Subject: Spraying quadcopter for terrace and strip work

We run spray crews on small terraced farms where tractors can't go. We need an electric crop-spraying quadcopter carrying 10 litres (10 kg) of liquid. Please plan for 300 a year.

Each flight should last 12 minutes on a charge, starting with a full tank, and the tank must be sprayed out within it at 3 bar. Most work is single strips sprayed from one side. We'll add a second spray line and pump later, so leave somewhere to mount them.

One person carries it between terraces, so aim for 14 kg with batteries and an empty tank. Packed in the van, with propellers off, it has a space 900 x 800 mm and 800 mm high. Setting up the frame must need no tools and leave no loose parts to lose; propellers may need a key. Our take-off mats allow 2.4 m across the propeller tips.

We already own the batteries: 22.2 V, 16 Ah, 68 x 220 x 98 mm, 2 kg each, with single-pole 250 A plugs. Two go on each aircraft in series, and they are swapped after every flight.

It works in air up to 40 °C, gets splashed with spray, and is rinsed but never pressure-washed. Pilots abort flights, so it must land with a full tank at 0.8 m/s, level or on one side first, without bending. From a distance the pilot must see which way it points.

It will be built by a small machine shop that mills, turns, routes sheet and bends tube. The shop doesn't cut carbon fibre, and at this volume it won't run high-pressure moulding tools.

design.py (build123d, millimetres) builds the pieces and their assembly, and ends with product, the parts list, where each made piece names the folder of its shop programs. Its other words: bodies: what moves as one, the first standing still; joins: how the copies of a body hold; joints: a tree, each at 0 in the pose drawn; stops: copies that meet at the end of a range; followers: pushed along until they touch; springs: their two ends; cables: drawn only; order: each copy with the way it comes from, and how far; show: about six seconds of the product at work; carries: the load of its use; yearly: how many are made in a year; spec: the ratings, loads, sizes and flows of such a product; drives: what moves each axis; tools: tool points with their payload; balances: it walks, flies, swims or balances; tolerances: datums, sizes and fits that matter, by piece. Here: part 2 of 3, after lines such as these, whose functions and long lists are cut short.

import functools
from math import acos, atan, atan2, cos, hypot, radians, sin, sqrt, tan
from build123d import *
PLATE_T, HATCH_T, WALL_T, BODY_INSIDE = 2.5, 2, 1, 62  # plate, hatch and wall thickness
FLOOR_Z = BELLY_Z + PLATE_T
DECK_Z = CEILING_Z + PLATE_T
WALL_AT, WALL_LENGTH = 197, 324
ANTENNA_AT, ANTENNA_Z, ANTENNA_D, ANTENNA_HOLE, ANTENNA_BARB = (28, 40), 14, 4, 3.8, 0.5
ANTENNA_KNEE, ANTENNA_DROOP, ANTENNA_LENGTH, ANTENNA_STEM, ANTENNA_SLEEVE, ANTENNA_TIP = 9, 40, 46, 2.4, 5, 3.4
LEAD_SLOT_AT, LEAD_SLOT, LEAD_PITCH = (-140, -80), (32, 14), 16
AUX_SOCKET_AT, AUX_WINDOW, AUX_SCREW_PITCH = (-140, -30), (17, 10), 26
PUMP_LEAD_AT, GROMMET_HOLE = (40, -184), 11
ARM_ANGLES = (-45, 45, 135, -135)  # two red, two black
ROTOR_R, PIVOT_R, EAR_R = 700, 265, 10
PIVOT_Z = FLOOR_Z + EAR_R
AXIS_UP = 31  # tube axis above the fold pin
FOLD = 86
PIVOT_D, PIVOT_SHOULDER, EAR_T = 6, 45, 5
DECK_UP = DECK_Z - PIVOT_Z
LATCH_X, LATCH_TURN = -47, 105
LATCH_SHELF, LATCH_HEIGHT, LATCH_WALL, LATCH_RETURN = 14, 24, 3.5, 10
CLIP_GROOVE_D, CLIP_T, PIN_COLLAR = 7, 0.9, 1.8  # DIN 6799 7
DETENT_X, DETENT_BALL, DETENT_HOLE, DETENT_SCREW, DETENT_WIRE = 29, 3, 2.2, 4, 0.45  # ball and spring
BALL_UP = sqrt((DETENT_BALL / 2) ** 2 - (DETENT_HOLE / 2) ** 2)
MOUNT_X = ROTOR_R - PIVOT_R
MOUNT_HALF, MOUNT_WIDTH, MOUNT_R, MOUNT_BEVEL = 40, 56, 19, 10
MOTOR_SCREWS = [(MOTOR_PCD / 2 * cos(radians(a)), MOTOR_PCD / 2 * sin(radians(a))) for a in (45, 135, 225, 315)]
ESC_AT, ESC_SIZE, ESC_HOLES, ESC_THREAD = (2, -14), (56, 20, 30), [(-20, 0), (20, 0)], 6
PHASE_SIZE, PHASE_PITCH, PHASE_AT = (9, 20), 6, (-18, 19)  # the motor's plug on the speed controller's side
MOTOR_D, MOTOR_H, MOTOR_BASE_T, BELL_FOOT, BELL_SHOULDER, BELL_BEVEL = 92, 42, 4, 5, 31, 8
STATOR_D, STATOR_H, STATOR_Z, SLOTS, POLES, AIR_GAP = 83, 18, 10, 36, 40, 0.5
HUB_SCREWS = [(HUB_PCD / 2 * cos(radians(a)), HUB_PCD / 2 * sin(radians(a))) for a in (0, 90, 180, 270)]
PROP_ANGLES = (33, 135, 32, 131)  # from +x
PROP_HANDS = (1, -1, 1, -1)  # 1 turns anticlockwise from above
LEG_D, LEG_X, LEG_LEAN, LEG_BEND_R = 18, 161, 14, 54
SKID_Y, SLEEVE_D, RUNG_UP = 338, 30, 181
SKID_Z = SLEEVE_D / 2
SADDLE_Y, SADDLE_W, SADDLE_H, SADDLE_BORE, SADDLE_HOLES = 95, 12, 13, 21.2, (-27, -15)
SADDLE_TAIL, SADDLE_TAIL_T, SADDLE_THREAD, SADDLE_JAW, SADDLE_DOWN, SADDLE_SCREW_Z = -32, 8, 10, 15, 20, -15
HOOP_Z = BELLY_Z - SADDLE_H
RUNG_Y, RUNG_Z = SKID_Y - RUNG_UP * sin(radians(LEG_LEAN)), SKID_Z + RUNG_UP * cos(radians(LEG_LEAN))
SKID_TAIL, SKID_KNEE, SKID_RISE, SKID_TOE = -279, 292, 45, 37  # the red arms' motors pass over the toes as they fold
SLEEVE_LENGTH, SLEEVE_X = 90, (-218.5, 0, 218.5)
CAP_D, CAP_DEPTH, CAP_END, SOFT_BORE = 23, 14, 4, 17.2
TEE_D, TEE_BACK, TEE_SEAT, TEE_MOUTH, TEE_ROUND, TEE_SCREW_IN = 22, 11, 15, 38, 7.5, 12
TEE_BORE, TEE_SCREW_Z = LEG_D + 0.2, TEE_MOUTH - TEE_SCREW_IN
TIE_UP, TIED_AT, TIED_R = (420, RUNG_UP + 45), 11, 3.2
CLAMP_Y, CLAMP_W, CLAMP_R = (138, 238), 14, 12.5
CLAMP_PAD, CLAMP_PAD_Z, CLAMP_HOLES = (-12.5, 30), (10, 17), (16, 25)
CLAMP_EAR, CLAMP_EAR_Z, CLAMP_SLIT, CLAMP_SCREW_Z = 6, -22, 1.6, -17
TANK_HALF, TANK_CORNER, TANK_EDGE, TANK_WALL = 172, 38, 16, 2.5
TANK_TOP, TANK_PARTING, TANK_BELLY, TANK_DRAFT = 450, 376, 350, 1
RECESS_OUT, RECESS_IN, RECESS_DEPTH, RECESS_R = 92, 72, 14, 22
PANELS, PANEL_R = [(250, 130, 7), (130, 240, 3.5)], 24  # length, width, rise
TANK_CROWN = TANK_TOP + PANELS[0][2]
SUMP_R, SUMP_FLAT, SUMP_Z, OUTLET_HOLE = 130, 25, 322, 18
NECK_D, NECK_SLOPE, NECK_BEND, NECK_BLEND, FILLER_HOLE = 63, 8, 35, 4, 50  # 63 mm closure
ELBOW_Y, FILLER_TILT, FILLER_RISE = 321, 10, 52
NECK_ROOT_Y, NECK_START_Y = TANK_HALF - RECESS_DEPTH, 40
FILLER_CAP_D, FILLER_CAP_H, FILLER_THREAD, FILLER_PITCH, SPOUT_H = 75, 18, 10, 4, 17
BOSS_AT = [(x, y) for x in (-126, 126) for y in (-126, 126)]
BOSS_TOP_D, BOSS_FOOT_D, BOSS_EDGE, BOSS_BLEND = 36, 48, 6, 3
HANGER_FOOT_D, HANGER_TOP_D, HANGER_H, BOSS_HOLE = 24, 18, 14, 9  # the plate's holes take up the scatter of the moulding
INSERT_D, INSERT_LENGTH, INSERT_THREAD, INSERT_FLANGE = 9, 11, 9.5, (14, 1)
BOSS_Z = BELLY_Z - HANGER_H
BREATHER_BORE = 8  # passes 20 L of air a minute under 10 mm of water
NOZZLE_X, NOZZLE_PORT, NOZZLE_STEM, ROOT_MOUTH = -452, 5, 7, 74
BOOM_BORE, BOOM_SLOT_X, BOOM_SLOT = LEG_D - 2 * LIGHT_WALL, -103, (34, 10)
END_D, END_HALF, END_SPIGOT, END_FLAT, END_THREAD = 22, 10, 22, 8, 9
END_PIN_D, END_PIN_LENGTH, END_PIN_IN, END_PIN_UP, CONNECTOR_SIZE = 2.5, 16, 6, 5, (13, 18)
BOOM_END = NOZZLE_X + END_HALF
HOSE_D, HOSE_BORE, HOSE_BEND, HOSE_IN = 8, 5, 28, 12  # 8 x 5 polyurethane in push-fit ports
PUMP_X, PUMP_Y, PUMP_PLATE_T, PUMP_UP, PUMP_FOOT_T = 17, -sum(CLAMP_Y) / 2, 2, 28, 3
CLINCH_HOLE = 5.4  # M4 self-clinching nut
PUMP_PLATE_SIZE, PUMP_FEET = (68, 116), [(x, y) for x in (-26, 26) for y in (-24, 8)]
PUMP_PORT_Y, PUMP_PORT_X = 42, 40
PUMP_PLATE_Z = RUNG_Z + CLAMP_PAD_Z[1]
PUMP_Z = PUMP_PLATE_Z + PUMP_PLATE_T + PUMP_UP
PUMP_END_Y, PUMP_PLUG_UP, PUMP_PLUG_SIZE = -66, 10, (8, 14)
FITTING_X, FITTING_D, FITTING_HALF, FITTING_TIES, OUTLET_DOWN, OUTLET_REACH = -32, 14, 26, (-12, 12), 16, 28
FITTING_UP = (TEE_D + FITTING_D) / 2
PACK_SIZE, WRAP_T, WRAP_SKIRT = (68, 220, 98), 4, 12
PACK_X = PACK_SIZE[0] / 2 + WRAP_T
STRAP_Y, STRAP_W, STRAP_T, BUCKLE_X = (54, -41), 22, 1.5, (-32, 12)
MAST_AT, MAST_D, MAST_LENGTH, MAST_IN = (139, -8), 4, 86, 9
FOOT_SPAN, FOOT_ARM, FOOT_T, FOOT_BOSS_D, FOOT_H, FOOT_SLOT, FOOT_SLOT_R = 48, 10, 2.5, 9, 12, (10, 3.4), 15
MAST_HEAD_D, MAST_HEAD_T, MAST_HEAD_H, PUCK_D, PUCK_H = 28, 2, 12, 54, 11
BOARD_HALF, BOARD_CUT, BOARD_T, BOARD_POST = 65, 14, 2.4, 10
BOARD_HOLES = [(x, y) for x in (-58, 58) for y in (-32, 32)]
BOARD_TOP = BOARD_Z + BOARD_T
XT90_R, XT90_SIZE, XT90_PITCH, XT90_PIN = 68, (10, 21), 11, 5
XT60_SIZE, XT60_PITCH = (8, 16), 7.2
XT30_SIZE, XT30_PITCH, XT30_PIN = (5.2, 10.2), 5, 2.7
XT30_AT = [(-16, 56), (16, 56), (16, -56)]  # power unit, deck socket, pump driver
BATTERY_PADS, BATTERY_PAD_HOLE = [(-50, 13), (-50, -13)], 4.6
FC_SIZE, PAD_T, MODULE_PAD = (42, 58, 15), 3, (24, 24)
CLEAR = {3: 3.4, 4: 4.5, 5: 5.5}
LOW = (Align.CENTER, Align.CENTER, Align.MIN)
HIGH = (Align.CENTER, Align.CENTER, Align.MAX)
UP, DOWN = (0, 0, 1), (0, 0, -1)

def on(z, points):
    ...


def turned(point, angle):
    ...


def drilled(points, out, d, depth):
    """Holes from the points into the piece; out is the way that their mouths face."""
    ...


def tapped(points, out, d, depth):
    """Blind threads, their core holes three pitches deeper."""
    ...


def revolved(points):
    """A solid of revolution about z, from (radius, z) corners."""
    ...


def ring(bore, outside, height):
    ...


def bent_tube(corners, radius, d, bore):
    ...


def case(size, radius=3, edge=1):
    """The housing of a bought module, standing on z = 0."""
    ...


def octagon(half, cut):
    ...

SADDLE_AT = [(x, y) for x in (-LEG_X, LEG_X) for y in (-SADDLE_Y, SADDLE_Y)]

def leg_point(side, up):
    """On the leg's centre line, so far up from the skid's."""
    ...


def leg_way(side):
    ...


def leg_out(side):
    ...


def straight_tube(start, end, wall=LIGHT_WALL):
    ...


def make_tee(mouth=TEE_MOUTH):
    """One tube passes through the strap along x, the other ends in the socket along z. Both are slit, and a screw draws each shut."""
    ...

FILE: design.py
def make_saddle_cap():
    with BuildPart() as part:
        with BuildSketch(Plane.XZ):
            with Locations((0, -SADDLE_DOWN)):
                Rectangle(SADDLE_JAW, SADDLE_DOWN + SADDLE_BORE / 2 - 1, align=(Align.MIN, Align.MIN))
            Circle(SADDLE_BORE / 2, mode=Mode.SUBTRACT)
        extrude(amount=SADDLE_W / 2, both=True)
        drilled([(SADDLE_JAW, 0, SADDLE_SCREW_Z)], (1, 0, 0), CLEAR[4], SADDLE_JAW)
    return part.part


def make_leg_bush():  # saddle and cap shut on each other and squeeze it by a fifth
    bore, r, half = SOFT_BORE / 2, SADDLE_BORE / 2, SADDLE_W / 2
    side = [(r, half), (r + 1.5, half), (r + 1.5, half + 1.5), (bore, half + 1.5)]
    return revolved([*[(x, -z) for x, z in side[::-1]], *side])


def make_cable_tie(big=LEG_D / 2, small=TIED_R, apart=TIED_AT):  # round a tube and what lies along it
    lean = acos((big - small) / apart)
    with BuildPart() as part:
        for grow, mode in ((1, Mode.ADD), (0, Mode.SUBTRACT)):
            with BuildSketch():
                ends = [(0, big + grow), (-apart, small + grow)]
                for x, r in ends:
                    with Locations((x, 0)):
                        Circle(r)
                flank = [(x - r * cos(lean), r * sin(lean)) for x, r in ends]
                Polygon(*flank, *[(x, -y) for x, y in flank[::-1]], align=None)
            extrude(amount=1.8, both=True, mode=mode)
        with Locations((0, big + 0.5, 0)):
            Box(5, 4, 5, align=(Align.CENTER, Align.MIN, Align.CENTER))
    return part.part


def make_skid_sleeve():
    with BuildPart() as part:
        Cylinder(SLEEVE_D / 2, SLEEVE_LENGTH)
        fillet(part.edges().filter_by(GeomType.CIRCLE), 2)
        Hole(SOFT_BORE / 2)
    return part.part


def make_skid_cap():
    with BuildPart() as part:
        with Locations((0, 0, -CAP_DEPTH)):
            Cylinder(CAP_D / 2, CAP_DEPTH + CAP_END, align=LOW)
        fillet(part.edges().sort_by(Axis.Z)[-1], 5)
        drilled([(0, 0, 0)], UP, SOFT_BORE, CAP_DEPTH)
    return part.part


def make_tube_clamp():
    with BuildPart() as part:
        with BuildSketch(Plane.XZ) as section:
            Circle(CLAMP_R)
            Polygon((CLAMP_PAD[0], 0), (0, 0), (0, CLAMP_PAD_Z[0]), (CLAMP_PAD[1], CLAMP_PAD_Z[0]), (CLAMP_PAD[1], CLAMP_PAD_Z[1]),
                    (CLAMP_PAD[0], CLAMP_PAD_Z[1]), align=None)
            Rectangle(2 * CLAMP_EAR, -CLAMP_EAR_Z, align=(Align.CENTER, Align.MAX))
            fillet([v for v in section.vertices() if abs(hypot(v.X, v.Y) - CLAMP_R) < 0.01 and abs(v.Y) > 1], 3.2)
            fillet([v for v in section.vertices() if hypot(v.X, v.Y) > CLAMP_R + 6], 1.5)
            Circle(LEG_D / 2, mode=Mode.SUBTRACT)
            Rectangle(CLAMP_SLIT, -2 * CLAMP_EAR_Z, align=(Align.CENTER, Align.MAX), mode=Mode.SUBTRACT)
        extrude(amount=CLAMP_W / 2, both=True)
        drilled([(x, 0, CLAMP_PAD_Z[1]) for x in CLAMP_HOLES], UP, 4, CLAMP_PAD_Z[1])
        drilled([(-CLAMP_EAR, 0, CLAMP_SCREW_Z)], (-1, 0, 0), CLEAR[3], CLAMP_EAR)
        drilled([(CLAMP_EAR, 0, CLAMP_SCREW_Z)], (1, 0, 0), 3, CLAMP_EAR)
    return part.part


# ================================================================ spray system
def neck_z(y):
    return TANK_PARTING + (y - NECK_ROOT_Y) * tan(radians(NECK_SLOPE))


ELBOW = Vector(0, ELBOW_Y, neck_z(ELBOW_Y))
FILLER_WAY = Vector(0, sin(radians(FILLER_TILT)), cos(radians(FILLER_TILT)))
FILLER = ELBOW + FILLER_WAY * FILLER_RISE
NECK_TOP = FILLER - FILLER_WAY * SPOUT_H


def tank_boss(inset):  # a flat seat for a hanger
    foot, top = (BOSS_FOOT_D / 2 - inset, TANK_TOP - inset), (BOSS_TOP_D / 2 - inset, BOSS_Z - inset)
    rim = BOSS_FOOT_D / 2 + BOSS_BLEND
    with BuildPart() as part:
        with BuildSketch(Plane.XZ) as section:
            Polygon((0, foot[1] - 1), (rim, foot[1] - 1), (rim, foot[1]), foot, top, (0, top[1]), align=None)
            for corner, radius in ((foot, BOSS_BLEND + inset), (top, BOSS_EDGE - inset)):
                fillet(section.vertices().sort_by_distance(corner)[0], radius)
        revolve(axis=Axis.Z)
    return part.part


def neck_seam(tank, inset):
    """The edges where the neck leaves the tank."""
    spine = Edge.make_line((0, NECK_START_Y, neck_z(NECK_START_Y)), (0, TANK_HALF, neck_z(TANK_HALF)))
    return [e for e in tank.edges() if e.geom_type != GeomType.LINE and (e @ 0.5).Y > SUMP_R
            and all(abs(spine.distance_to(e @ t) - NECK_D / 2 + inset) < 0.01 for t in (0, 0.3, 0.7, 1))]


@functools.cache
def tank_form(inset):
    """The closed tank, inset from the mould's face."""
    half, slant = TANK_HALF - inset, inset * tan(atan(RECESS_DEPTH / (RECESS_OUT - RECESS_IN)) / 2)
    side = [(half, half), (RECESS_OUT + slant, half), (RECESS_IN + slant, half - RECESS_DEPTH),
            (-RECESS_IN - slant, half - RECESS_DEPTH), (-RECESS_OUT - slant, half), (-half, half)]
    sump = atan((TANK_BELLY - SUMP_Z) / (SUMP_R - SUMP_FLAT))
    with BuildPart() as part:
        with BuildSketch(Plane.XY.offset(TANK_PARTING)) as plan:
            Polygon(*side, *[(-x, -y) for x, y in side], align=None)
            for x, radius in ((half, TANK_CORNER - inset), (RECESS_OUT + slant, RECESS_R - inset), (RECESS_IN + slant, RECESS_R + inset)):
                fillet([v for v in plan.vertices() if abs(abs(v.X) - x) < 0.01], radius)
        extrude(plan.sketch, amount=TANK_TOP - inset - TANK_PARTING, dir=UP, taper=TANK_DRAFT)
        extrude(plan.sketch, amount=TANK_PARTING - TANK_BELLY - inset, dir=DOWN, taper=TANK_DRAFT)
        ends = part.faces().filter_by(Plane.XY).sort_by(Axis.Z)
        fillet(ends[0].edges() + ends[-1].edges(), TANK_EDGE - inset)
        with Locations((0, 0, SUMP_Z + inset)):
            Cone(SUMP_FLAT - inset * tan(sump / 2), SUMP_R - inset * tan(sump / 2), TANK_BELLY - SUMP_Z, align=LOW)
        add(bent_tube([(0, NECK_START_Y, neck_z(NECK_START_Y)), ELBOW, NECK_TOP - FILLER_WAY * inset], NECK_BEND, NECK_D - 2 * inset, 0))
        fillet(neck_seam(part.part, inset), NECK_BLEND + inset)
        for length, width, rise in PANELS:  # raised panels stiffen the top and gather the air
            grow = rise + 1 - inset * (sqrt(2) - 1)
            with BuildSketch(Plane.XY.offset(TANK_TOP - inset - 1)) as panel:
                RectangleRounded(length + 2 * grow, width + 2 * grow, PANEL_R + grow)
            extrude(panel.sketch, amount=rise + 1, dir=UP, taper=45)
        with Locations(*BOSS_AT):
            add(tank_boss(inset))
    return part.part


def make_tank():
    with BuildPart() as part:
        add(tank_form(0))
        add(tank_form(TANK_WALL), mode=Mode.SUBTRACT)
        drilled([NECK_TOP], FILLER_WAY, FILLER_HOLE, 2 * TANK_WALL)
        drilled([(0, 0, SUMP_Z)], DOWN, OUTLET_HOLE, 2 * TANK_WALL)
        drilled([(0, 0, TANK_CROWN)], UP, OUTLET_HOLE, 2 * TANK_WALL)  # the neck enters low, so the air leaves here
    return part.part


def make_tank_hanger():  # spin-welded to the tank in a jig
    top = -INSERT_FLANGE[1]
    return revolved([(0, -HANGER_H), (HANGER_FOOT_D / 2, -HANGER_H), (HANGER_FOOT_D / 2, 3 - HANGER_H), (HANGER_TOP_D / 2, top), (INSERT_D / 2, top),
                     (INSERT_D / 2, -INSERT_LENGTH), (0, -INSERT_LENGTH)])


def make_tank_insert():
    with BuildPart() as part:
        Cylinder(INSERT_D / 2, INSERT_LENGTH, align=HIGH)
        Cylinder(INSERT_FLANGE[0] / 2, INSERT_FLANGE[1], align=HIGH)
        drilled([(0, 0, 0)], UP, 5, INSERT_THREAD)
    return part.part


def make_breather():
    with BuildPart() as part:
        add(revolved([(0, -14), (9, -14), (11, -12), (11, -3), (6, -3), (6, 11), (0, 11)]))
        drilled([(0, 0, 11)], UP, BREATHER_BORE, 23)
        with Locations((0, 0, -8.5)):
            with PolarLocations(0, 2, angular_range=180):
                Box(24, 5, 5, mode=Mode.SUBTRACT)
    return part.part


def make_filler_spout():  # spin-welded to the tank's neck
    r, spigot = NECK_D / 2, FILLER_HOLE / 2
    return revolved([(r - 4, 0), (r - 1, 0), (r, -1), (r, -SPOUT_H), (spigot, -SPOUT_H), (spigot, -SPOUT_H - TANK_WALL), (spigot - 2, -SPOUT_H - TANK_WALL),
                     (spigot - 2, 3 - SPOUT_H), (r - 4, 7 - SPOUT_H)])


def make_filler_cap():
    with BuildPart() as part:
        with Locations((0, 0, 2.5)):
            Cylinder(FILLER_CAP_D / 2, FILLER_CAP_H, align=HIGH)
        fillet(part.edges().sort_by(Axis.Z)[-1], 2)
        drilled([(0, 0, 0)], UP, NECK_D, FILLER_CAP_H)
        drilled([(0, 0, 2.5)], UP, FILLER_CAP_D - 10, 0.5)
    return part.part


def make_tank_grommet():
    r, bore = OUTLET_HOLE / 2 + 0.3, 5.7  # as sold: the tank and the fitting's stem squeeze it by a sixth
    return revolved([(bore, -3), (r + 4, -3), (r + 4, 0), (r, 0), (r, TANK_WALL), (r + 1, TANK_WALL), (r - 1, TANK_WALL + 4), (bore, TANK_WALL + 4)])


def make_outlet_elbow():  # with its strainer
    with BuildPart() as part:
        add(revolved([(0, -OUTLET_DOWN - 8), (8, -OUTLET_DOWN - 8), (8, -3), (6, -3), (6, 26), (0, 26)]))
        with Locations(Plane((0, 0, -OUTLET_DOWN), z_dir=(1, 0, 0))):
            Cylinder(7, OUTLET_REACH, align=LOW)
        drilled([(0, 0, 24)], UP, 8, 24 + OUTLET_DOWN + 4)
        with Locations((0, 0, 16)):
            Box(14, 3, 16, mode=Mode.SUBTRACT)
            Box(3, 14, 16, mode=Mode.SUBTRACT)
        drilled([(OUTLET_REACH, 0, -OUTLET_DOWN)], (1, 0, 0), HOSE_BORE, OUTLET_REACH)
        drilled([(OUTLET_REACH, 0, -OUTLET_DOWN)], (1, 0, 0), HOSE_D, HOSE_IN)
    return part.part


def make_pump_plate():
    with BuildPart() as part:
        with BuildSketch():
            RectangleRounded(*PUMP_PLATE_SIZE, 8)
            RectangleRounded(30, 64, 8, mode=Mode.SUBTRACT)
            with Locations(*PUMP_PLATE_SCREWS):
                Circle(CLEAR[4] / 2, mode=Mode.SUBTRACT)
            with Locations(*PUMP_FEET):
                Circle(CLINCH_HOLE / 2, mode=Mode.SUBTRACT)
        extrude(amount=PUMP_PLATE_T)
    return part.part


PUMP_PLATE_SCREWS = [(x - PUMP_X, -y - PUMP_Y) for y in CLAMP_Y for x in CLAMP_HOLES]
PUMP_SOCKET = Plane((0, PUMP_END_Y, PUMP_PLUG_UP), x_dir=UP, z_dir=(0, -1, 0)).location


def make_pump_body():
    """Motor can, crank case, valve head and pressure switch along y."""
    along = Plane.XZ.offset
    with BuildPart() as part:
        with BuildSketch(along(-PUMP_END_Y)):
            Circle(20)
        extrude(amount=-76)
        fillet(part.edges().sort_by(Axis.Y)[0], 4)
        with BuildSketch(along(-10)):
            Circle(21)
        with BuildSketch(along(-30)):
            RectangleRounded(48, 46, 10)
        loft()
        with BuildSketch(along(-30)):
            RectangleRounded(52, 48, 9)
        extrude(amount=-24)
        with BuildSketch(along(-54)):
            RectangleRounded(28, 24, 6)
        extrude(amount=-16)
        with Locations((0, PUMP_PORT_Y, 0)):
            Cylinder(8, 2 * PUMP_PORT_X, rotation=(0, 90, 0))
        with Locations((0, -8, -PUMP_UP)):
            Box(64, 44, PUMP_FOOT_T, align=LOW)
            Box(24, 40, 12, align=LOW)
        with Locations(PUMP_SOCKET):
            add(plug_nose(PUMP_PLUG_SIZE))
        drilled(on(PUMP_FOOT_T - PUMP_UP, PUMP_FEET), UP, CLEAR[4], PUMP_FOOT_T)
        for y, d, depth in ((4, 28, 60), (28, 5.05, 95), (26, 26, 14)):  # rooms of armature, shaft and eccentric
            drilled([(0, y, 0)], (0, 1, 0), d, depth)
        drilled([(PUMP_PORT_X, PUMP_PORT_Y, 0)], (1, 0, 0), HOSE_BORE, 2 * PUMP_PORT_X)
        for s in (-1, 1):
            drilled([(s * PUMP_PORT_X, PUMP_PORT_Y, 0)], (s, 0, 0), HOSE_D, HOSE_IN)
    return part.part


def make_pump_rotor():  # armature, shaft and eccentric
    with BuildPart() as part:
        for x, y, d, length in ((0, 27.8, 5, 93), (0, -2, 27, 44), (1.5, 23, 19, 7)):
            with BuildSketch(Plane.XZ.offset(-y)):
                with Locations((x, 0)):
                    Circle(d / 2)
            extrude(amount=length)
    return part.part


SUCTION = [(OUTLET_REACH - HOSE_IN, 0, SUMP_Z - OUTLET_DOWN), (100, 0, SUMP_Z - OUTLET_DOWN), (100, PUMP_Y + PUMP_PORT_Y, PUMP_Z),
           (PUMP_X + PUMP_PORT_X - HOSE_IN, PUMP_Y + PUMP_PORT_Y, PUMP_Z)]
FITTING_Z, HOSE_END = RUNG_Z + FITTING_UP, FITTING_HALF - HOSE_IN
DELIVERY = [(PUMP_X - PUMP_PORT_X + HOSE_IN, PUMP_Y + PUMP_PORT_Y, PUMP_Z), (-122, PUMP_Y + PUMP_PORT_Y, PUMP_Z), (-122, -66, FITTING_Z),
            (FITTING_X, -66, FITTING_Z), (FITTING_X, -HOSE_END, FITTING_Z)]
BOOM_HOSE = [(FITTING_X - HOSE_END, 0, FITTING_Z), (BOOM_SLOT_X + FITTING_UP, 0, FITTING_Z), (BOOM_SLOT_X - FITTING_UP, 0, RUNG_Z),
             (BOOM_END + END_SPIGOT + CONNECTOR_SIZE[1] - HOSE_IN, 0, RUNG_Z)]


def make_suction_hose():
    return bent_tube(SUCTION, HOSE_BEND + 12, HOSE_D, HOSE_BORE)


def make_delivery_hose():
    return bent_tube(DELIVERY, HOSE_BEND + 10, HOSE_D, HOSE_BORE)


def make_boom_hose():  # inside the boom, which stays dry
    return bent_tube(BOOM_HOSE, HOSE_BEND + 12, HOSE_D, HOSE_BORE)


FITTING_PORTS = [(-1, 0, 0), (1, 0, 0), (0, -1, 0)]  # to the boom, spare for a second boom, from the pump


def make_tee_fitting():
    with BuildPart() as part:
        with Locations(*[Plane((0, 0, 0), z_dir=way) for way in FITTING_PORTS]):
            Cylinder(FITTING_D / 2, FITTING_HALF - 4, align=LOW)
        for way in FITTING_PORTS:
            drilled([Vector(way) * FITTING_HALF], way, HOSE_BORE, FITTING_HALF)
            drilled([Vector(way) * FITTING_HALF], way, HOSE_D, HOSE_IN)
    return part.part


def make_release_collar():
    return ring(HOSE_D, FITTING_D, 4)


def make_blanking_plug():
    return revolved([(0, -HOSE_IN), (HOSE_D / 2, -HOSE_IN), (HOSE_D / 2, 3), (6, 3), (6, 12), (0, 12)])


def make_boom_root():
    return make_tee(ROOT_MOUTH)


def make_boom():
    r = LEG_D / 2
    with BuildPart() as part:
        add(straight_tube(BOOM_END, -TEE_SEAT))
        drilled([(TEE_SCREW_IN - ROOT_MOUTH, 0, r)], UP, CLEAR[3], LEG_D)
        drilled([(BOOM_END + END_PIN_IN, r, END_PIN_UP)], (0, 1, 0), END_PIN_D, LEG_D)
        with BuildSketch():  # the hose enters here
            with Locations((BOOM_SLOT_X, 0)):
                SlotOverall(*BOOM_SLOT)
        extrude(amount=r, mode=Mode.SUBTRACT)
    return part.part


END_BACK, END_SPIGOT_D = -END_HALF - END_SPIGOT, BOOM_BORE - 0.3


def make_boom_end():
    """Joins the hose to the nozzle; a pin beside the passage holds it in the boom."""
    r, spigot = END_D / 2, END_SPIGOT_D / 2
    with BuildPart() as part:
        with BuildSketch(Plane.XZ):
            Polygon((0, END_BACK), (spigot - 0.5, END_BACK), (spigot, END_BACK + 0.5), (spigot, -END_HALF), (r, -END_HALF), (r, END_HALF - 1.5),
                    (r - 1.5, END_HALF), (0, END_HALF), align=None)
        revolve(axis=Axis.Z)
        drilled([(0, 0, END_BACK)], DOWN, HOSE_BORE, -END_BACK)
        tapped([(0, 0, END_BACK)], DOWN, 10, END_THREAD)  # M10 x 1 port
        drilled([(0, r, 0)], (0, 1, 0), 16, r - END_FLAT)
        tapped([(0, END_FLAT, 0)], (0, 1, 0), 10, END_THREAD)  # M10 x 1 port
        drilled([(r, -END_PIN_UP, -END_HALF - END_PIN_IN)], (1, 0, 0), END_PIN_D, END_D)
    return part.part


def make_hose_connector():
    r, length = CONNECTOR_SIZE[0] / 2, CONNECTOR_SIZE[1]
    return revolved([(HOSE_BORE / 2, -NOZZLE_STEM), (5, -NOZZLE_STEM), (5, 0), (r, 0), (r, length), (HOSE_D / 2, length),
                     (HOSE_D / 2, length - HOSE_IN), (HOSE_BORE / 2, length - HOSE_IN)])


VALVE_DOWN, VALVE_REACH, NOZZLE_CAP_DOWN = 72, 42, 92


def make_nozzle_body():
    top = NOZZLE_STEM - END_FLAT
    with BuildPart() as part:
        add(revolved([(0, top), (5, top), (5, -END_FLAT), (7.5, -END_FLAT), (7.5, -12), (9, -14), (9, -24), (13, -24), (13, -27), (10, -27), (10, -33), (14, -33),
                      (14, -36), (10, -38), (10, -NOZZLE_CAP_DOWN - 8), (0, -NOZZLE_CAP_DOWN - 8)]))
        with Locations(Plane((0, 0, -VALVE_DOWN), z_dir=(1, 0, 0))):  # anti-drip valve
            add(revolved([(0, 0), (9, 0), (9, 11), (17, 15), (17, VALVE_REACH - 8), (13, VALVE_REACH), (8, VALVE_REACH),
                          (8, VALVE_REACH - 4), (0, VALVE_REACH - 4)]))
        drilled([(0, 0, 0)], UP, NOZZLE_PORT, NOZZLE_CAP_DOWN + 8)
    return part.part


def make_valve_button():
    return revolved([(0, -4), (8.02, -4), (8.02, 0), (10, 0), (10, 3), (8, 5), (0, 5)])


def make_nozzle_cap():
    with BuildPart() as part:
        add(revolved([(9.98, 0), (15, 0), (15, -14), (11, -24), (4, -26), (3, -32), (1, -32), (1, -24), (NOZZLE_PORT / 2, -22), (NOZZLE_PORT / 2, -8), (9.98, -8)]))
        with Locations((0, 16, -8), (0, -16, -8)):  # wings
            Box(3, 8, 14)
    return part.part


# ================================================================ electrics
def make_battery():
    with BuildPart() as part:
        Box(*PACK_SIZE, align=LOW)
        fillet(part.edges().filter_by(Axis.Y), 8)
        fillet(part.faces().sort_by(Axis.Y)[0].edges(), 3)
    return part.part

def make_pack_sleeve():
    """Padded film, open at the leads."""
    width, length, height = PACK_SIZE
    with BuildPart() as part:
        with BuildSketch(Plane.XZ.offset(-length / 2 - WRAP_T)):
            RectangleRounded(width + 2 * WRAP_T, height + 2 * WRAP_T, 8 + WRAP_T, align=(Align.CENTER, Align.MIN))
        extrude(amount=length + WRAP_T + WRAP_SKIRT)
        fillet(part.faces().sort_by(Axis.Y)[-1].edges(), 7)
        with BuildSketch(Plane.XZ.offset(-length / 2)):
            with Locations((0, WRAP_T)):
                RectangleRounded(width, height, 8, align=(Align.CENTER, Align.MIN))
        extrude(amount=length + WRAP_SKIRT, mode=Mode.SUBTRACT)
    return part.part


STRAP_TOP = HATCH_T + PACK_SIZE[2] + 2 * WRAP_T


def make_strap():
    with BuildPart() as part:
        for grow, mode in ((STRAP_T, Mode.ADD), (0, Mode.SUBTRACT)):
            with BuildSketch(Plane.XZ) as loop:
                with Locations((0, -grow)):
                    Rectangle(4 * PACK_X + 2 * grow, STRAP_TOP + 2 * grow, align=(Align.CENTER, Align.MIN))
                fillet(loop.vertices().group_by(Axis.Y)[-1], 8 + WRAP_T + grow)
                fillet(loop.vertices().group_by(Axis.Y)[0], 0.5 + grow)
            extrude(amount=STRAP_W / 2, both=True, mode=mode)
    return part.part


def make_buckle():
    with BuildPart() as part:
        with BuildSketch():
            RectangleRounded(11, STRAP_W + 4, 3)
            RectangleRounded(6, STRAP_W - 1, 1, mode=Mode.SUBTRACT)
        extrude(amount=2)
    return part.part


def make_mast_foot():
    with BuildPart() as part:
        with BuildSketch() as cross:
            RectangleRounded(FOOT_SPAN, FOOT_ARM, 3)
            RectangleRounded(FOOT_ARM, FOOT_SPAN, 3)
            fillet([v for v in cross.vertices() if hypot(v.X, v.Y) < FOOT_ARM], 3.2)
            with PolarLocations(FOOT_SLOT_R, 4):
                SlotOverall(*FOOT_SLOT, mode=Mode.SUBTRACT)
        extrude(amount=FOOT_T)
        Cylinder(FOOT_BOSS_D / 2, FOOT_H, align=LOW)
        drilled([(0, 0, FOOT_H)], UP, MAST_D + 0.1, MAST_IN)
    return part.part


def make_mast():
    with BuildPart() as part:
        Cylinder(MAST_D / 2, MAST_LENGTH, align=LOW)
    return part.part


def make_mast_head():
    with BuildPart() as part:
        Cylinder(FOOT_BOSS_D / 2, MAST_HEAD_H, align=LOW)
        with Locations((0, 0, MAST_HEAD_H)):
            Cylinder(MAST_HEAD_D / 2, MAST_HEAD_T, align=HIGH)
        drilled([(0, 0, 0)], DOWN, MAST_D + 0.1, MAST_IN)
    return part.part


def make_gps_puck():
    with BuildPart() as part:
        Cylinder(PUCK_D / 2, PUCK_H, align=LOW)
        chamfer(part.edges().sort_by(Axis.Z)[-1], 3, 8)
        fillet(part.edges().sort_by(Axis.Z)[0], 2)
    return part.part


XT90_PINS = [turned((XT90_R, s * XT90_PITCH / 2), a) for a in ARM_ANGLES for s in (-1, 1)]
XT30_PINS = [(x + s * XT30_PITCH / 2, y) for x, y in XT30_AT for s in (-1, 1)]


def make_power_board():
    with BuildPart() as part:
        with BuildSketch():
            Polygon(*octagon(BOARD_HALF, BOARD_CUT), align=None)
        extrude(amount=BOARD_T)
        for points, d in ((BOARD_HOLES, 3.2), (XT90_PINS, XT90_PIN), (XT30_PINS, XT30_PIN), (BATTERY_PADS, BATTERY_PAD_HOLE)):
            drilled(on(BOARD_T, points), UP, d, BOARD_T)
    return part.part


def keyed(size, grow=0.0):
    """The outline of an XT plug: one end is bevelled, so that it goes in one way."""
    x, y = size[0] / 2 + grow, size[1] / 2 + grow
    bevel = x / 2
    with BuildSketch() as outline:
        Polygon((-x, y), (-x, bevel - y), (bevel - x, -y), (x - bevel, -y), (x, bevel - y), (x, y), align=None)
    return outline.sketch


def plug_nose(size):
    with BuildPart() as part:
        extrude(keyed(size, -0.9), amount=0.8 * size[0], dir=UP)
    return part.part


def make_socket_half(size, pitch=0, pin=0):
    """With pins for a board, or without for leads."""
    with BuildPart() as part:
        extrude(keyed(size), amount=size[0], dir=UP)
        with Locations((0, 0, size[0])):
            add(plug_nose(size))
        if pin:
            with Locations((0, -pitch / 2), (0, pitch / 2)):
                Cylinder(pin / 2 - 0.25, BOARD_T + 1, align=HIGH)
    return part.part


def make_plug_half(size):
    with BuildPart() as part:
        extrude(keyed(size), amount=1.6 * size[0], dir=UP)
        extrude(keyed(size, -0.92), amount=0.8 * size[0], dir=UP, mode=Mode.SUBTRACT)
    return part.part


ESC_SOCKET = Plane((PHASE_AT[0], ESC_SIZE[1] / 2, PHASE_AT[1]), x_dir=(1, 0, 0), z_dir=(0, 1, 0)).location


def make_speed_controller():  # its power stage lies on the case's flat base
    with BuildPart() as part:
        add(case(ESC_SIZE, 2))
        with Locations(ESC_SOCKET):
            add(plug_nose(PHASE_SIZE))
        tapped(on(0, ESC_HOLES), DOWN, 3, ESC_THREAD)
    return part.part


def make_deck_socket():
    with BuildPart() as part:
        with BuildSketch():
            SlotOverall(AUX_SCREW_PITCH + 8, 12)
            RectangleRounded(14, 21, 2)
        extrude(amount=-4)
        extrude(keyed(XT60_SIZE), amount=14, dir=UP)
        drilled([(0, s * XT60_PITCH / 2, 14) for s in (-1, 1)], UP, 3.5, 8)
        drilled([(s * AUX_SCREW_PITCH / 2, 0, 0) for s in (-1, 1)], UP, 3, 4)
    return part.part


BOOT_H, PLUG_LENGTH = 50, 54


def make_lead_boot():
    """Grips both main leads where they leave the deck."""
    with BuildPart() as part:
        with BuildSketch(Plane.XY.offset(-PLATE_T - 3)):
            SlotOverall(*LEAD_SLOT, rotation=90)
        extrude(amount=BOOT_H + PLATE_T + 3)
        with BuildSketch():
            SlotOverall(LEAD_SLOT[0] + 4, LEAD_SLOT[1] + 4, rotation=90)
        extrude(amount=2)
        with BuildSketch(Plane.XY.offset(-PLATE_T)):  # the lip that catches under the deck
            SlotOverall(LEAD_SLOT[0] + 2, LEAD_SLOT[1] + 2, rotation=90)
        extrude(amount=-1.5)
        for d, depth in ((7.4, 2 * BOOT_H), (9.4, 10)):
            drilled([(0, s * LEAD_PITCH / 2, BOOT_H) for s in (-1, 1)], UP, d, depth)
    return part.part


def make_power_plug():
    """A mated pair of AS250 single-pole plugs."""
    return revolved([(0, -10), (5, -10), (5, 12), (7.5, 16), (7.5, 29), (7, 29), (7, 30), (7.5, 30), (7.5, PLUG_LENGTH - 6), (5, PLUG_LENGTH), (0, PLUG_LENGTH)])


def make_antenna():
    knee, way = Vector(0, ANTENNA_KNEE, 0), Vector(0, cos(radians(ANTENNA_DROOP)), -sin(radians(ANTENNA_DROOP)))
    root, stem, sleeve, tip = (d / 2 for d in (ANTENNA_D, ANTENNA_STEM, ANTENNA_SLEEVE, ANTENNA_TIP))
    with BuildPart() as part:
        add(bent_tube([(0, 0, 0), knee, knee + way * 12], 10, ANTENNA_STEM, 0))
        with Locations(Plane(knee, z_dir=way)):
            add(revolved([(0, 10), (stem + 0.3, 10), (sleeve, 13), (sleeve, ANTENNA_LENGTH - 7), (tip, ANTENNA_LENGTH - 6), (tip, ANTENNA_LENGTH), (0, ANTENNA_LENGTH)]))
        with Locations(Plane((0, 0, 0), z_dir=(0, -1, 0))):  # its barb catches behind the wall
            add(revolved([(0, -1), (root + ANTENNA_BARB, -1), (root + ANTENNA_BARB, 0), (root, 0), (root, WALL_T), (root + ANTENNA_BARB, WALL_T),
                          (root - ANTENNA_BARB, WALL_T + 4), (0, WALL_T + 4)]))
    return part.part


def make_lead_grommet(bore):
    r = GROMMET_HOLE / 2
    return revolved([(bore / 2, -1.5), (r + 1.5, -1.5), (r + 1.5, 0), (r, 0), (r, PLATE_T), (r + 1.5, PLATE_T), (r + 1.5, PLATE_T + 1.5), (bore / 2, PLATE_T + 1.5)])


def make_flight_controller():
    with BuildPart() as part:
        add(case(FC_SIZE, 4))
        with Locations((0, FC_SIZE[1] / 2, 7), (0, -FC_SIZE[1] / 2, 7)):  # rows of 2.54 mm servo plugs
            Box(32, 12, 8)
    return part.part


def make_board_post():
    with BuildPart() as part:
        with BuildSketch():
            RegularPolygon(2.75, 6, major_radius=False)
            Circle(1.5, mode=Mode.SUBTRACT)
        extrude(amount=BOARD_POST)
    return part.part


# ================================================================ standard parts
def screw(kind, d, length):
    """Origin in the middle of the face that bears on the work (countersunk: the top); the shank points to -z."""
    r, tip = d / 2, 0.12 * d
    head = {"ISO4762": [(r, 0), (0.75 * d + 0.5, 0), (0.75 * d + 0.5, 0.9 * d), (0.68 * d + 0.45, d), (0, d)],
            "ISO7380": [(r, 0), (0.95 * d, 0), (0.95 * d, 0.08 * d), (0.86 * d, 0.22 * d), (0.39 * d, 0.55 * d), (0, 0.55 * d)],
            "ISO10642": [(r, -0.62 * d), (1.12 * d, 0), (0, 0)],
            "ISO4026": [(r, 0), (0, 0)]}[kind]
    with BuildPart() as part:
        add(revolved([(0, -length), (r - tip, -length), (r, tip - length), *head]))
        with BuildSketch(Plane.XY.offset(head[-1][1])):
            RegularPolygon(d * {"ISO4762": 0.4, "ISO4026": 0.25}.get(kind, 0.32), 6, major_radius=False)
        extrude(amount=-0.38 * d, mode=Mode.SUBTRACT)
    return part.part


def make_lock_nut(d=5, flats=8, hexagon=4.7, height=6.2):  # ISO 7040
    with BuildPart() as part:
        with BuildSketch():
            RegularPolygon(flats / 2, 6, major_radius=False)
        extrude(amount=hexagon)
        with Locations((0, 0, hexagon)):
            Cone(0.47 * flats, 0.4 * flats, height - hexagon, align=LOW)
        Hole(d / 2)
    return part.part


def make_nut(d=3, flats=5.5, height=2.4):  # ISO 4032
    with BuildPart() as part:
        with BuildSketch():
            RegularPolygon(flats / 2, 6, major_radius=False)
            Circle(d / 2, mode=Mode.SUBTRACT)
        extrude(amount=height)
    return part.part


def make_clinch_nut():
    return revolved([(2, -0.9), (CLINCH_HOLE / 2, -0.9), (CLINCH_HOLE / 2, 0), (3.95, 0), (3.95, 2), (2, 2)])


def make_pivot_bolt():  # ISO 7379
    r, end = PIVOT_D / 2 - 0.02, -PIVOT_SHOULDER
    with BuildPart() as part:
        add(revolved([(0, end - 9.5), (2, end - 9.5), (2.5, end - 9), (2.5, end), (r - 0.3, end), (r, end + 0.3),
                      (r, 0), (5, 0), (5, 4), (4.5, 4.5), (0, 4.5)]))
        with BuildSketch(Plane.XY.offset(4.5)):
            RegularPolygon(1.5, 6, major_radius=False)
        extrude(amount=-2.5, mode=Mode.SUBTRACT)
    return part.part


def make_e_clip():  # DIN 6799 7
    with BuildPart() as part:
        with BuildSketch():
            Circle(7)
            Circle(CLIP_GROOVE_D / 2, mode=Mode.SUBTRACT)
            Rectangle(8, 5.8, align=(Align.MAX, Align.CENTER), mode=Mode.SUBTRACT)
        extrude(amount=CLIP_T)
    return part.part


def make_spring_pin(d, length):  # ISO 8752, as driven in
    r, wall = d / 2 + 0.01, d / 5
    with BuildPart() as part:
        add(revolved([(r - wall, 0), (r - 0.3, 0), (r, 0.7), (r, length - 0.7), (r - 0.3, length), (r - wall, length)]))
        Box(0.3, d, length, align=(Align.CENTER, Align.MAX, Align.MIN), mode=Mode.SUBTRACT)
    return part.part


def make_detent_ball():
    with BuildPart() as part:
        Sphere(DETENT_BALL / 2)
    return part.part


# ================================================================ places
def facing(at, z, y=None):
    """A place whose z (and y) point so."""
    return Plane(at, z_dir=z, x_dir=Vector(y).cross(Vector(z)) if y is not None else None).location


def heads(z, points, way=UP):
    return [facing((x, y, z), way) for x, y in points]


def each(places, *local):
    return [place * shift for place in places for shift in local]


FLIP = Rot(180, 0, 0)
HINGES = [Rot(0, 0, a) * Pos(PIVOT_R, 0, PIVOT_Z) for a in ARM_ANGLES]
LATCHES = each(HINGES, Pos(LATCH_X, 0, DECK_UP))
MOUNTS = each(HINGES, Pos(MOUNT_X, 0, AXIS_UP))
MOTORS = each(MOUNTS, Pos(0, 0, MOUNT_R))
ROTORS = [m * Rot(0, 0, p - a) for m, p, a in zip(MOTORS, PROP_ANGLES, ARM_ANGLES)]
LEGS = [(x, side) for x in (-LEG_X, LEG_X) for side in (-1, 1)]
RUNG_TEES = [facing(leg_point(s, RUNG_UP) + (x, 0, 0), (-x, 0, 0), leg_out(s)) for x, s in LEGS]
FOOT_TEES = [facing(leg_point(s, 0) + (x, 0, 0), leg_way(s), leg_out(s)) for x, s in LEGS]
CROSS_TEES = [facing(leg_point(s, RUNG_UP), (0, -s, 0), UP) for s in (-1, 1)]
TEES = RUNG_TEES + FOOT_TEES + CROSS_TEES
ROOT = facing((0, 0, RUNG_Z), (-1, 0, 0), UP)
TEE_SCREWS = each(TEES, Pos(0, 0, TEE_SCREW_Z)) + [ROOT * Pos(0, 0, ROOT_MOUTH - TEE_SCREW_IN)]
SADDLES = [Pos(x, y, HOOP_Z) * Rot(0, 0, 0 if x > 0 else 180) for x, y in SADDLE_AT]
SKIDS = [Pos(0, s * SKID_Y, SKID_Z) for s in (-1, 1)]
SKID_TOE_WAY = (cos(radians(SKID_RISE)), 0, sin(radians(SKID_RISE)))
CLAMPS = [Pos(0, -y, RUNG_Z) for y in CLAMP_Y] + [Pos(0, y, RUNG_Z) * Rot(0, 0, 180) for y in CLAMP_Y]
PUMP = Pos(PUMP_X, PUMP_Y, PUMP_Z)
PUMP_PLATE = Pos(PUMP_X, PUMP_Y, PUMP_PLATE_Z)
FITTING = Pos(FITTING_X, 0, FITTING_Z)
NOZZLE = Pos(NOZZLE_X, 0, RUNG_Z)
END = facing((NOZZLE_X, 0, RUNG_Z), (-1, 0, 0), DOWN)
GROMMETS = [Pos(0, 0, SUMP_Z), Pos(0, 0, TANK_CROWN) * FLIP]
ESCS = each(MOUNTS, Pos(*ESC_AT, -MOUNT_R))
WALLS = [Rot(0, 0, a) * facing((0, WALL_AT - WALL_T / 2, FLOOR_Z + BODY_INSIDE / 2), (0, 1, 0), UP) for a in (0, 180, 90, 270)]
ANTENNAS = [Rot(0, 0, a) * Pos(x, WALL_AT + WALL_T / 2, FLOOR_Z + ANTENNA_Z) for a, x in ((0, ANTENNA_AT[0]), (0, ANTENNA_AT[1]), (180, ANTENNA_AT[0]))]
XT90S = [Rot(0, 0, a) * Pos(XT90_R, 0, BOARD_TOP) for a in ARM_ANGLES]
XT30S = [Pos(x, y, BOARD_TOP) * Rot(0, 0, -90) for x, y in XT30_AT]
MAIN_PLUGS = [Pos(LEAD_SLOT_AT[0], LEAD_SLOT_AT[1] + s * LEAD_PITCH / 2, DECK_Z + BOOT_H) for s in (1, -1)]
SERIES_AT = (-22, -168, DECK_Z + 7.5)
BALANCE_AT = [(-48, -178), (-72, -166)]

# ================================================================ product
def of(name, *numbers):
    return [f"{name}-{n}" for n in numbers]


def run(name, last, first=1):
    return of(name, *range(first, last + 1))


def share(name, k, count=1):
    """The copies of arm, tee or leg k (from 1), which has so many of them."""
    return run(name, k * count, (k - 1) * count + 1)


def tinted(name, k):
    return f"Red {name}-{k}" if k <= 2 else f"Black {name}-{k - 2}"


def propeller(k):
    return f"Propeller {'CCW' if PROP_HANDS[k - 1] > 0 else 'CW'}-{(k + 1) // 2}"


def spot(place, point=(0, 0, 0)):
    return [round(v, 3) for v in (place * Pos(point)).position]


def aim(place, way):
    return [round(v, 5) for v in ((place * Pos(way)).position - place.position).normalized()]


def made(folder, material, finish, **more):
    return {"folder": folder, "material": material, "finish": finish, **more}


def bought(name, finish, material, grams, **more):
    return {"bought": name, "finish": finish, "material": material, "grams": grams, **more}


def standard(name, finish="stainless steel", material="stainless steel 304"):
    return {"bought": name, "finish": finish, "material": material}


def thread(d, pitch, start, end, male=False):
    return {"male": male, "d": d, "pitch": pitch, "from": list(start), "to": list(end)}


ARMS = (1, 2, 3, 4)
MODULES = ["Power unit-1", "Receiver-1", "Pump driver-1"]
ALU, TUBE_ALU = "aluminium 6061-T6", "aluminium 6063-T6"  # hoops and skids are bent as T4, and aged afterwards
LAMINATE = "G10 laminate"
RED, BLACK, WEAVE, BRIGHT = "#c8141e anodised aluminium", "#17171c anodised aluminium", "#2a2a33 plastic", "aluminium"
DARK_SCREW, SOOT = "blackened steel", "#16161a plastic"
MOTOR = "8318 brushless outrunner motor 120 KV, 44.4 V 2800 W, sensorless, stator 83 x 18, N42SH magnets"
PUMP_UNIT = "diaphragm pump 12 V 25 W, 3.5 L/min, 5 bar, with pressure switch and suppressed motor"
NOZZLE_UNIT = "anti-drip nozzle body, M10 x 1 swivel stem with seal, with 110-04 flat-fan tip, 1.6 L/min at 3 bar"
HANGER_UNIT = "spin-weld HDPE boss 24 x 14 with blind brass insert M5"
TEE_UNIT = "push-fit union tee 8 mm"
STRAP_UNIT = "hook-and-loop battery strap 22 x 600 with buckle"
AS250 = "AS250 anti-spark plug pair 250 A"

pieces = {
    "Bottom plate": made("bottom_plate", LAMINATE, WEAVE), "Deck": made("deck", LAMINATE, WEAVE), "Hatch": made("hatch", LAMINATE, WEAVE),
    "End wall": made("end_wall", LAMINATE, WEAVE), "Side wall": made("side_wall", LAMINATE, WEAVE),
    "Hatch gasket": made("hatch_gasket", "foam", "black foam"), "Slot blank": made("slot_blank", "foam", "black foam"),
    "Spacer": made("spacer", ALU, BLACK), "Hinge block": made("hinge_block", ALU, BLACK), "Pivot bush": made("pivot_bush", ALU, BLACK),
    "Fold seal": made("fold_seal", "foam", "black foam"), "Lead grip": made("lead_grip", "rubber EPDM", "black rubber"),
    **{f"{colour} {name}": made(name.replace(" ", "_"), ALU, finish)
       for colour, finish in (("Red", RED), ("Black", BLACK)) for name in ("socket", "latch", "motor mount", "collar cap")},
    "Latch pin": made("latch_pin", "stainless steel 303", "stainless steel"),
    "Detent spring": made("detent_spring", "stainless steel 304", "stainless steel"),
    "Arm tube": made("arm_tube", ALU, "#33333b anodised aluminium"),
    "Mount cover": made("mount_cover", "aluminium 5052-H32", BLACK), "Hub plate": made("propeller_plate", "aluminium 5052-H32", BLACK),
    "Leg hoop": made("leg_hoop", ALU, BRIGHT), "Left skid": made("left_skid", TUBE_ALU, BRIGHT), "Right skid": made("right_skid", TUBE_ALU, BRIGHT),
    "Rung": made("rung", ALU, BRIGHT), "Cross tube": made("cross_tube", TUBE_ALU, BRIGHT), "Tee": made("tee", ALU, BRIGHT),
    "Leg saddle": made("leg_saddle", ALU, BLACK), "Saddle cap": made("saddle_cap", ALU, BLACK), "Tube clamp": made("tube_clamp", ALU, BLACK),
    "Tank": made("tank", "HDPE", "#eeece8 plastic"), "Pump plate": made("pump_plate", "aluminium 5052-H32", BLACK),
    "Boom root": made("boom_root", ALU, BRIGHT), "Boom": made("boom", TUBE_ALU, BRIGHT), "Boom end": made("boom_end", "acetal (POM)", SOOT),
    "Mast foot": made("mast_foot", ALU, BRIGHT), "Mast": made("mast", "aluminium 7075-T6", BLACK), "Mast head": made("mast_head", ALU, BRIGHT),
    "Power board": made("power_board", "FR4", "black plastic"),

    "Belly screw with thread lock": standard("ISO7380 M3x10", DARK_SCREW), "Deck screw with thread lock": standard("ISO10642 M3x10", DARK_SCREW),
    "Hatch screw with thread lock": standard("ISO7380 M3x12", DARK_SCREW), "Mast screw with thread lock": standard("ISO7380 M3x10", DARK_SCREW),
    "Small screw with thread lock": standard("ISO7380 M3x6", DARK_SCREW), "Cover screw with thread lock": standard("ISO7380 M3x10", DARK_SCREW),
    "Collar screw with thread lock": standard("ISO4762 M3x12", DARK_SCREW), "Clamp screw with thread lock": standard("ISO4762 M3x12", DARK_SCREW),
    "Socket bolt with thread lock": standard("ISO10642 M5x45"), "Mount bolt": standard("ISO10642 M5x45"),
    "Motor screw with thread lock": standard("ISO7380 M4x10"), "Hub screw with thread lock": standard("ISO7380 M4x20", DARK_SCREW),
    "Saddle screw with thread lock": standard("ISO7380 M4x10"), "Saddle cap screw with thread lock": standard("ISO4762 M4x25"),
    "Tee bolt with thread lock": standard("ISO10642 M3x25"), "Tee nut": standard("ISO4032 M3"),
    "Tee screw with thread lock": standard("ISO7380 M3x25"), "Tank screw with thread lock": standard("ISO7380 M5x12"),
    "Pump plate screw with thread lock": standard("ISO7380 M4x8"), "Pump screw with thread lock": standard("ISO7380 M4x8"),
    "Detent screw with thread lock": standard("ISO4026 M4x4", DARK_SCREW), "Detent ball": standard("BALL 3", material="stainless steel 420"),
    "Pivot nut": standard("ISO7040 M5"), "Mount nut": standard("ISO7040 M5"), "Pump nut": standard("CLINCH M4"),
    "Pivot washer": standard("ISO7089 M5"), "Latch clip": standard("DIN6799 7"),
    "Friction washer": bought("phenolic washer 6.4 x 18 x 1.6", "#3a2c22 plastic", "phenolic laminate", 0.5),
    "Disc spring": bought("disc spring 6.2 x 18 x 0.8, 1.3 free, 600 N", DARK_SCREW, "stainless spring steel 301", 1.4),
    "Wave washer": bought("crest-to-crest wave spring with shim ends 8.5 x 12, 5.8 free, 36 N at 3.4", "stainless steel", "stainless spring steel 301", 0.5),
    "Hatch washer": bought("aluminium spacer washer 3.2 x 8 x 2", BLACK, ALU, 0.2),
    "End pin": bought("ISO 8752 slotted spring pin 2.5 x 16", "stainless steel", "stainless spring steel 301", 0.4),
    "Tank hanger": bought(HANGER_UNIT, "#eeece8 plastic", "HDPE", 4),
    "Tank insert": bought(HANGER_UNIT, "brass", "brass C360", 5, threads=[thread(5, 0.8, (0, 0, 0), (0, 0, -INSERT_THREAD))]),
    "Stop pin": bought("ISO 8752 slotted spring pin 4 x 14", "stainless steel", "stainless spring steel 301", 0.8),
    "Tank washer": bought("DIN 440 washer 5.5 x 18 x 2", "stainless steel", "stainless steel 304", 3.6),
    "Pivot bolt": bought("ISO 7379 shoulder screw 6 x 45, M5, class 12.9, black zinc flake", DARK_SCREW, "alloy steel 42CrMo4", 14,
                         threads=[thread(5, 0.8, (0, 0, -PIVOT_SHOULDER), (0, 0, -PIVOT_SHOULDER - 9.5), True)]),
    "Board post": bought("M3 x 10 hexagon standoff, nickel-plated brass", "nickel", "brass C360", 1.7, threads=[thread(3, 0.5, (0, 0, 0), (0, 0, BOARD_POST))]),

    "Motor base": bought(MOTOR, BLACK, ALU, 85, threads=[thread(4, 0.7, (x, y, 0), (x, y, STATOR_Z - 1)) for x, y in MOTOR_SCREWS]),
    "Motor stator": bought(MOTOR, "steel", "electrical steel M270-35A", 270), "Motor winding": bought(MOTOR, "copper", "copper", 40),
    "Motor bearing outer ring": bought(MOTOR, "steel", "bearing steel 100Cr6", 6), "Motor bearing inner ring": bought(MOTOR, "steel", "bearing steel 100Cr6", 3),
    "Motor shaft": bought(MOTOR, "steel", "stainless steel 420", 27), "Motor rotor magnets": bought(MOTOR, "nickel", "sintered steel", 60),
    "Motor rotor yoke": bought(MOTOR, "#17171c paint", "mild steel S235", 100),
    "Motor bell": bought(MOTOR, BLACK, ALU, 48, threads=[thread(4, 0.7, (x, y, MOTOR_H), (x, y, BELL_SHOULDER + 2)) for x, y in HUB_SCREWS]),
    "Propeller CCW": bought("carbon propeller 30 x 10 inch, anticlockwise", "#26262f plastic", "carbon fibre", 115),
    "Propeller CW": bought("carbon propeller 30 x 10 inch, clockwise", "#26262f plastic", "carbon fibre", 115),
    "Speed controller": bought("potted brushless speed controller 80 A, 12S, aluminium case 56 x 20 x 30 cooled through its base", BLACK, ALU, 70,
                               threads=[thread(3, 0.5, (x, y, 0), (x, y, ESC_THREAD)) for x, y in ESC_HOLES]),
    "Phase plug": bought("three-pole right-angle plug 80 A with latch", SOOT, "PA6 V0", 7),
    "Pump plug": bought("sealed two-pole plug 10 A with latch", SOOT, "PA6 V0", 3),
    "Skid sleeve": bought("foam grip sleeve 18 x 30 x 90", "black foam", "foam", 5), "Skid cap": bought("tube cap 18 mm", "black rubber", "rubber EPDM", 4),
    "Filler spout": bought("spin-weld threaded tank neck 63 mm", "#eeece8 plastic", "HDPE", 14,
                           threads=[thread(NECK_D, FILLER_PITCH, (0, 0, 0), (0, 0, -SPOUT_H), True)]),
    "Filler cap": bought("screw cap 63 mm with seal", "#1e78f0 plastic", "PP", 20,
                         threads=[thread(NECK_D, FILLER_PITCH, (0, 0, -1), (0, 0, -FILLER_THREAD))]),
    "Tank grommet": bought("tank grommet 18 x 12", "black rubber", "rubber FKM", 3),
    "Breather": bought("two-way tank breather with float valve, 12 mm stem", SOOT, "PP", 5),
    "Outlet elbow": bought("tank outlet elbow with strainer, 8 mm push-fit", "white plastic", "acetal (POM)", 9),
    "Pump body": bought(PUMP_UNIT, SOOT, "PP", 270), "Pump rotor": bought(PUMP_UNIT, "steel", "steel C45", 90),
    "Suction hose": bought("polyurethane hose 8 x 5", "clear", "TPU", 11, flexible=True, tube=HOSE_D),
    "Delivery hose": bought("polyurethane hose 8 x 5", "clear", "TPU", 12, flexible=True, tube=HOSE_D),
    "Boom hose": bought("polyurethane hose 8 x 5", "clear", "TPU", 14, flexible=True, tube=HOSE_D),
    "Hose connector": bought("round push-fit connector 8 mm, M10 x 1 with seal", SOOT, "acetal (POM)", 3,
                             threads=[thread(10, 1, (0, 0, 0), (0, 0, -NOZZLE_STEM), True)]),
    "Tee fitting": bought(TEE_UNIT, SOOT, "acetal (POM)", 12),
    "Release collar": bought(TEE_UNIT, "#2848d8 plastic", "acetal (POM)", 0.5),
    "Blanking plug": bought("push-fit blanking plug 8 mm", SOOT, "acetal (POM)", 2),
    "Nozzle body": bought(NOZZLE_UNIT, SOOT, "PP", 42, threads=[thread(10, 1, (0, 0, -END_FLAT), (0, 0, NOZZLE_STEM - END_FLAT), True)]),
    "Nozzle button": bought(NOZZLE_UNIT, "#d82838 plastic", "PP", 1.5),
    "Nozzle cap": bought(NOZZLE_UNIT, "#1d6a48 plastic", "acetal (POM)", 10),
    "Battery": bought("lithium polymer battery 6S 22.2 V 16 Ah 30C, with protection board and thermistor", "#2c2c38 plastic", "PVC", 2000),
    "Pack sleeve": bought("padded film sleeve for a pack", "#dfe0e8 plastic", "foam", 12),
    "Strap": bought(STRAP_UNIT, "#1c1e38 fabric", "fabric", 12, flexible=True), "Buckle": bought(STRAP_UNIT, "stainless steel", "stainless steel 304", 2),
    "GPS puck": bought("satellite antenna and compass 5 V 0.5 W", "white plastic", "ASA", 35),
    "XT90 socket": bought("XT90 board socket 90 A", "yellow plastic", "PA6 V0", 7), "XT90 plug": bought("XT90 plug 90 A", "yellow plastic", "PA6 V0", 7),
    "XT30 socket": bought("XT30 board socket 15 A", "yellow plastic", "PA6 V0", 1), "XT30 plug": bought("XT30 plug 15 A", "yellow plastic", "PA6 V0", 1),
    "Deck socket": bought("XT60 panel socket with captive M3 nuts", "#f0b020 plastic", "PA6 V0", 7,
                          threads=[thread(3, 0.5, (s * AUX_SCREW_PITCH / 2, 0, 0), (s * AUX_SCREW_PITCH / 2, 0, -4)) for s in (-1, 1)]),
    "Damping pad": bought("self-adhesive damping foam 3 mm", "grey foam", "foam", 1), "Module pad": bought("self-adhesive damping foam 3 mm, 24 x 24", "grey foam", "foam", 0.3),
    "Flight controller": bought("agricultural flight controller 5 V 3 W, with gyros, accelerometers and barometer", "#b8bcc4 plastic", "PC-ABS", 60),
    "Power unit": bought("power unit 12S to 5 V 3 A, fused, with voltage sensing", "#b8bcc4 plastic", "PC-ABS", 28),
    "Receiver": bought("radio receiver 2.4 GHz 5 V with telemetry and outside antennas", SOOT, "ABS", 15),
    "Pump driver": bought("pump driver 12S to 12 V 5 A, fused", BLACK, ALU, 45),
    "Cover grommet": bought("oval grommet 34 x 12", "black rubber", "rubber EPDM", 0.8), "Cable tie": bought("cable tie 3.6 x 100", "white plastic", "PA6", 0.4, flexible=True),
    "Fitting tie": bought("cable tie 3.6 x 150", "black plastic", "PA6", 0.6, flexible=True),
    "Leg bush": bought("flanged rubber bush for 18 mm tube", "black rubber", "rubber EPDM", 2.3),
    "Antenna": bought("whisker antenna 2.4 GHz", "black rubber", "TPU", 2),
    "Pump lead grommet": bought("grommet 11 x 5", "black rubber", "rubber EPDM", 0.6), "GPS lead grommet": bought("grommet 11 x 3", "black rubber", "rubber EPDM", 0.7),
    "Lead boot": bought("twin cable boot for 8 AWG", "#2058e0 rubber", "silicone", 14),
    "Plus plug": bought(AS250, "#e02830 plastic", "PA6 V0", 26), "Minus plug": bought(AS250, SOOT, "PA6 V0", 26),
    "Series plug": bought(AS250, "#3888f0 plastic", "PA6 V0", 26), "Balance plug": bought("JST-XH balance plug, 7 pins", "white plastic", "PA6", 1),
}


def controller_screws(k):
    return share("Small screw with thread lock", 5 + k, 2)


def motor_fixed(k):
    return [f"Motor base-{k}", f"Motor stator-{k}", *share("Motor winding", k, 2), *share("Motor bearing outer ring", k, 2)]


def motor_turning(k):
    return [f"Motor bell-{k}", f"Motor rotor yoke-{k}", f"Motor rotor magnets-{k}", f"Motor shaft-{k}", *share("Motor bearing inner ring", k, 2)]


bodies, joints, stops, drives, followers, springs, joins = {"frame": ["Bottom plate-1"]}, [], [], [], [], [], []
# the turn that sets each propeller across its arm, for folding
ACROSS = [((a + 90 - p + 90) % 180 - 90) * h for a, p, h in zip(ARM_ANGLES, PROP_ANGLES, PROP_HANDS)]
for k in ARMS:
    hinge, latch_place = HINGES[k - 1], LATCHES[k - 1]
    bodies[f"arm {k}"] = [tinted("socket", k), f"Arm tube-{k}", f"Socket bolt with thread lock-{k}", tinted("motor mount", k), tinted("collar cap", k),
                          *share("Collar screw with thread lock", k, 2), f"Mount bolt-{k}", f"Mount nut-{k}", f"Mount cover-{k}", f"Cover grommet-{k}",
                          *share("Cover screw with thread lock", k, 4), f"Lead grip-{k}", f"Speed controller-{k}", *controller_screws(k), f"Phase plug-{k}",
                          *share("Motor screw with thread lock", k, 4), *motor_fixed(k)]
    bodies[f"rotor {k}"] = [*motor_turning(k), propeller(k), f"Hub plate-{k}", *share("Hub screw with thread lock", k, 4)]
    bodies[f"latch {k}"] = [tinted("latch", k), f"Latch pin-{k}", f"Latch clip-{k}", f"Wave washer-{k}", f"Detent screw with thread lock-{k}", f"Detent spring-{k}"]
    bodies[f"ball {k}"] = [f"Detent ball-{k}"]
    joints += [
        {"name": f"fold {k}", "type": "hinge", "on": "frame", "moves": f"arm {k}", "at": spot(hinge), "axis": aim(hinge, (0, 1, 0)), "range": [0, FOLD],
         "after": {f"latch {k}": LATCH_TURN, f"rotor {k}": ACROSS[k - 1]}, "holds_by": [tinted("latch", k), tinted("socket", k)]},
        {"name": f"rotor {k}", "type": "hinge", "on": f"arm {k}", "moves": f"rotor {k}", "at": spot(MOTORS[k - 1]), "axis": [0, 0, PROP_HANDS[k - 1]]},
        {"name": f"latch {k}", "type": "hinge", "on": "frame", "moves": f"latch {k}", "at": spot(latch_place), "axis": UP, "range": [0, LATCH_TURN],
         "holds_by": [f"Detent ball-{k}", "Deck-1"]},
        {"name": f"detent {k}", "type": "slide", "on": f"latch {k}", "moves": f"ball {k}", "at": spot(latch_place, (DETENT_X, 0, BALL_UP)), "axis": UP, "range": [0, 0.6]}]
    stops += [{"joint": f"fold {k}", "at": at, "between": [tinted("socket", k), f"Hinge block-{k}"]} for at in (0, FOLD)]
    stops += [{"joint": f"latch {k}", "at": at, "between": [tinted("latch", k), f"Stop pin-{k}"]} for at in (0, LATCH_TURN)]
    followers.append({"joint": f"detent {k}", "between": [f"Detent ball-{k}", "Deck-1"], "toward": -1})
    springs.append({"copy": f"Detent spring-{k}", "from": [f"ball {k}", spot(latch_place, (DETENT_X, 0, BALL_UP + DETENT_BALL / 2))],
                    "to": [f"latch {k}", spot(latch_place, (DETENT_X, 0, LATCH_SHELF - 0.5 - DETENT_SCREW))]})
    drives.append({"joint": f"rotor {k}", "by": [f"Motor stator-{k}", f"Motor rotor magnets-{k}"], "rated": 3.2, "peak": 5.5, "speed": 4000 * 6})
    # plugs are plugged in, grommets catch with their lips, pump nuts are clinched
    joins += [[f"Latch pin-{k}", tinted("latch", k), "press"], [f"Stop pin-{k}", f"Hinge block-{k}", "press"],
              [f"Arm tube-{k}", tinted("socket", k), "glue"], [f"Lead grip-{k}", f"Arm tube-{k}", "press"], [f"Fold seal-{k}", f"Hinge block-{k}", "glue"],
              [f"Phase plug-{k}", f"Speed controller-{k}", "press"],
              [f"Cover grommet-{k}", f"Mount cover-{k}", "press"], [f"Leg bush-{k}", f"Leg hoop-{(k + 1) // 2}", "press"],
              [f"XT90 socket-{k}", "Power board-1", "solder"], [f"XT90 plug-{k}", f"XT90 socket-{k}", "press"],
              [f"Tube clamp-{k}", "Cross tube-1", "clamp"], [f"Pump nut-{k}", "Pump plate-1", "press"],
              [f"Tank hanger-{k}", "Tank-1", "weld"], [f"Hatch washer-{k}", "Hatch-1", "glue"],
              [f"Skid cap-{k}", "Right skid-1" if k <= 2 else "Left skid-1", "press"]]
bodies["pump rotor"], bodies["filler cap"] = ["Pump rotor-1"], ["Filler cap-1"]
joints += [{"name": "pump", "type": "hinge", "on": "frame", "moves": "pump rotor", "at": spot(PUMP), "axis": [0, 1, 0]},
           {"name": "filler cap", "type": "screw", "on": "frame", "moves": "filler cap", "at": list(FILLER), "axis": list(FILLER_WAY),
            "pitch": FILLER_PITCH, "range": [0, 360 * FILLER_CAP_H / FILLER_PITCH], "comes_out": True}]
drives.append({"joint": "pump", "by": ["Pump body-1", "Pump rotor-1"], "rated": 0.06, "peak": 0.15, "speed": 3000 * 6})
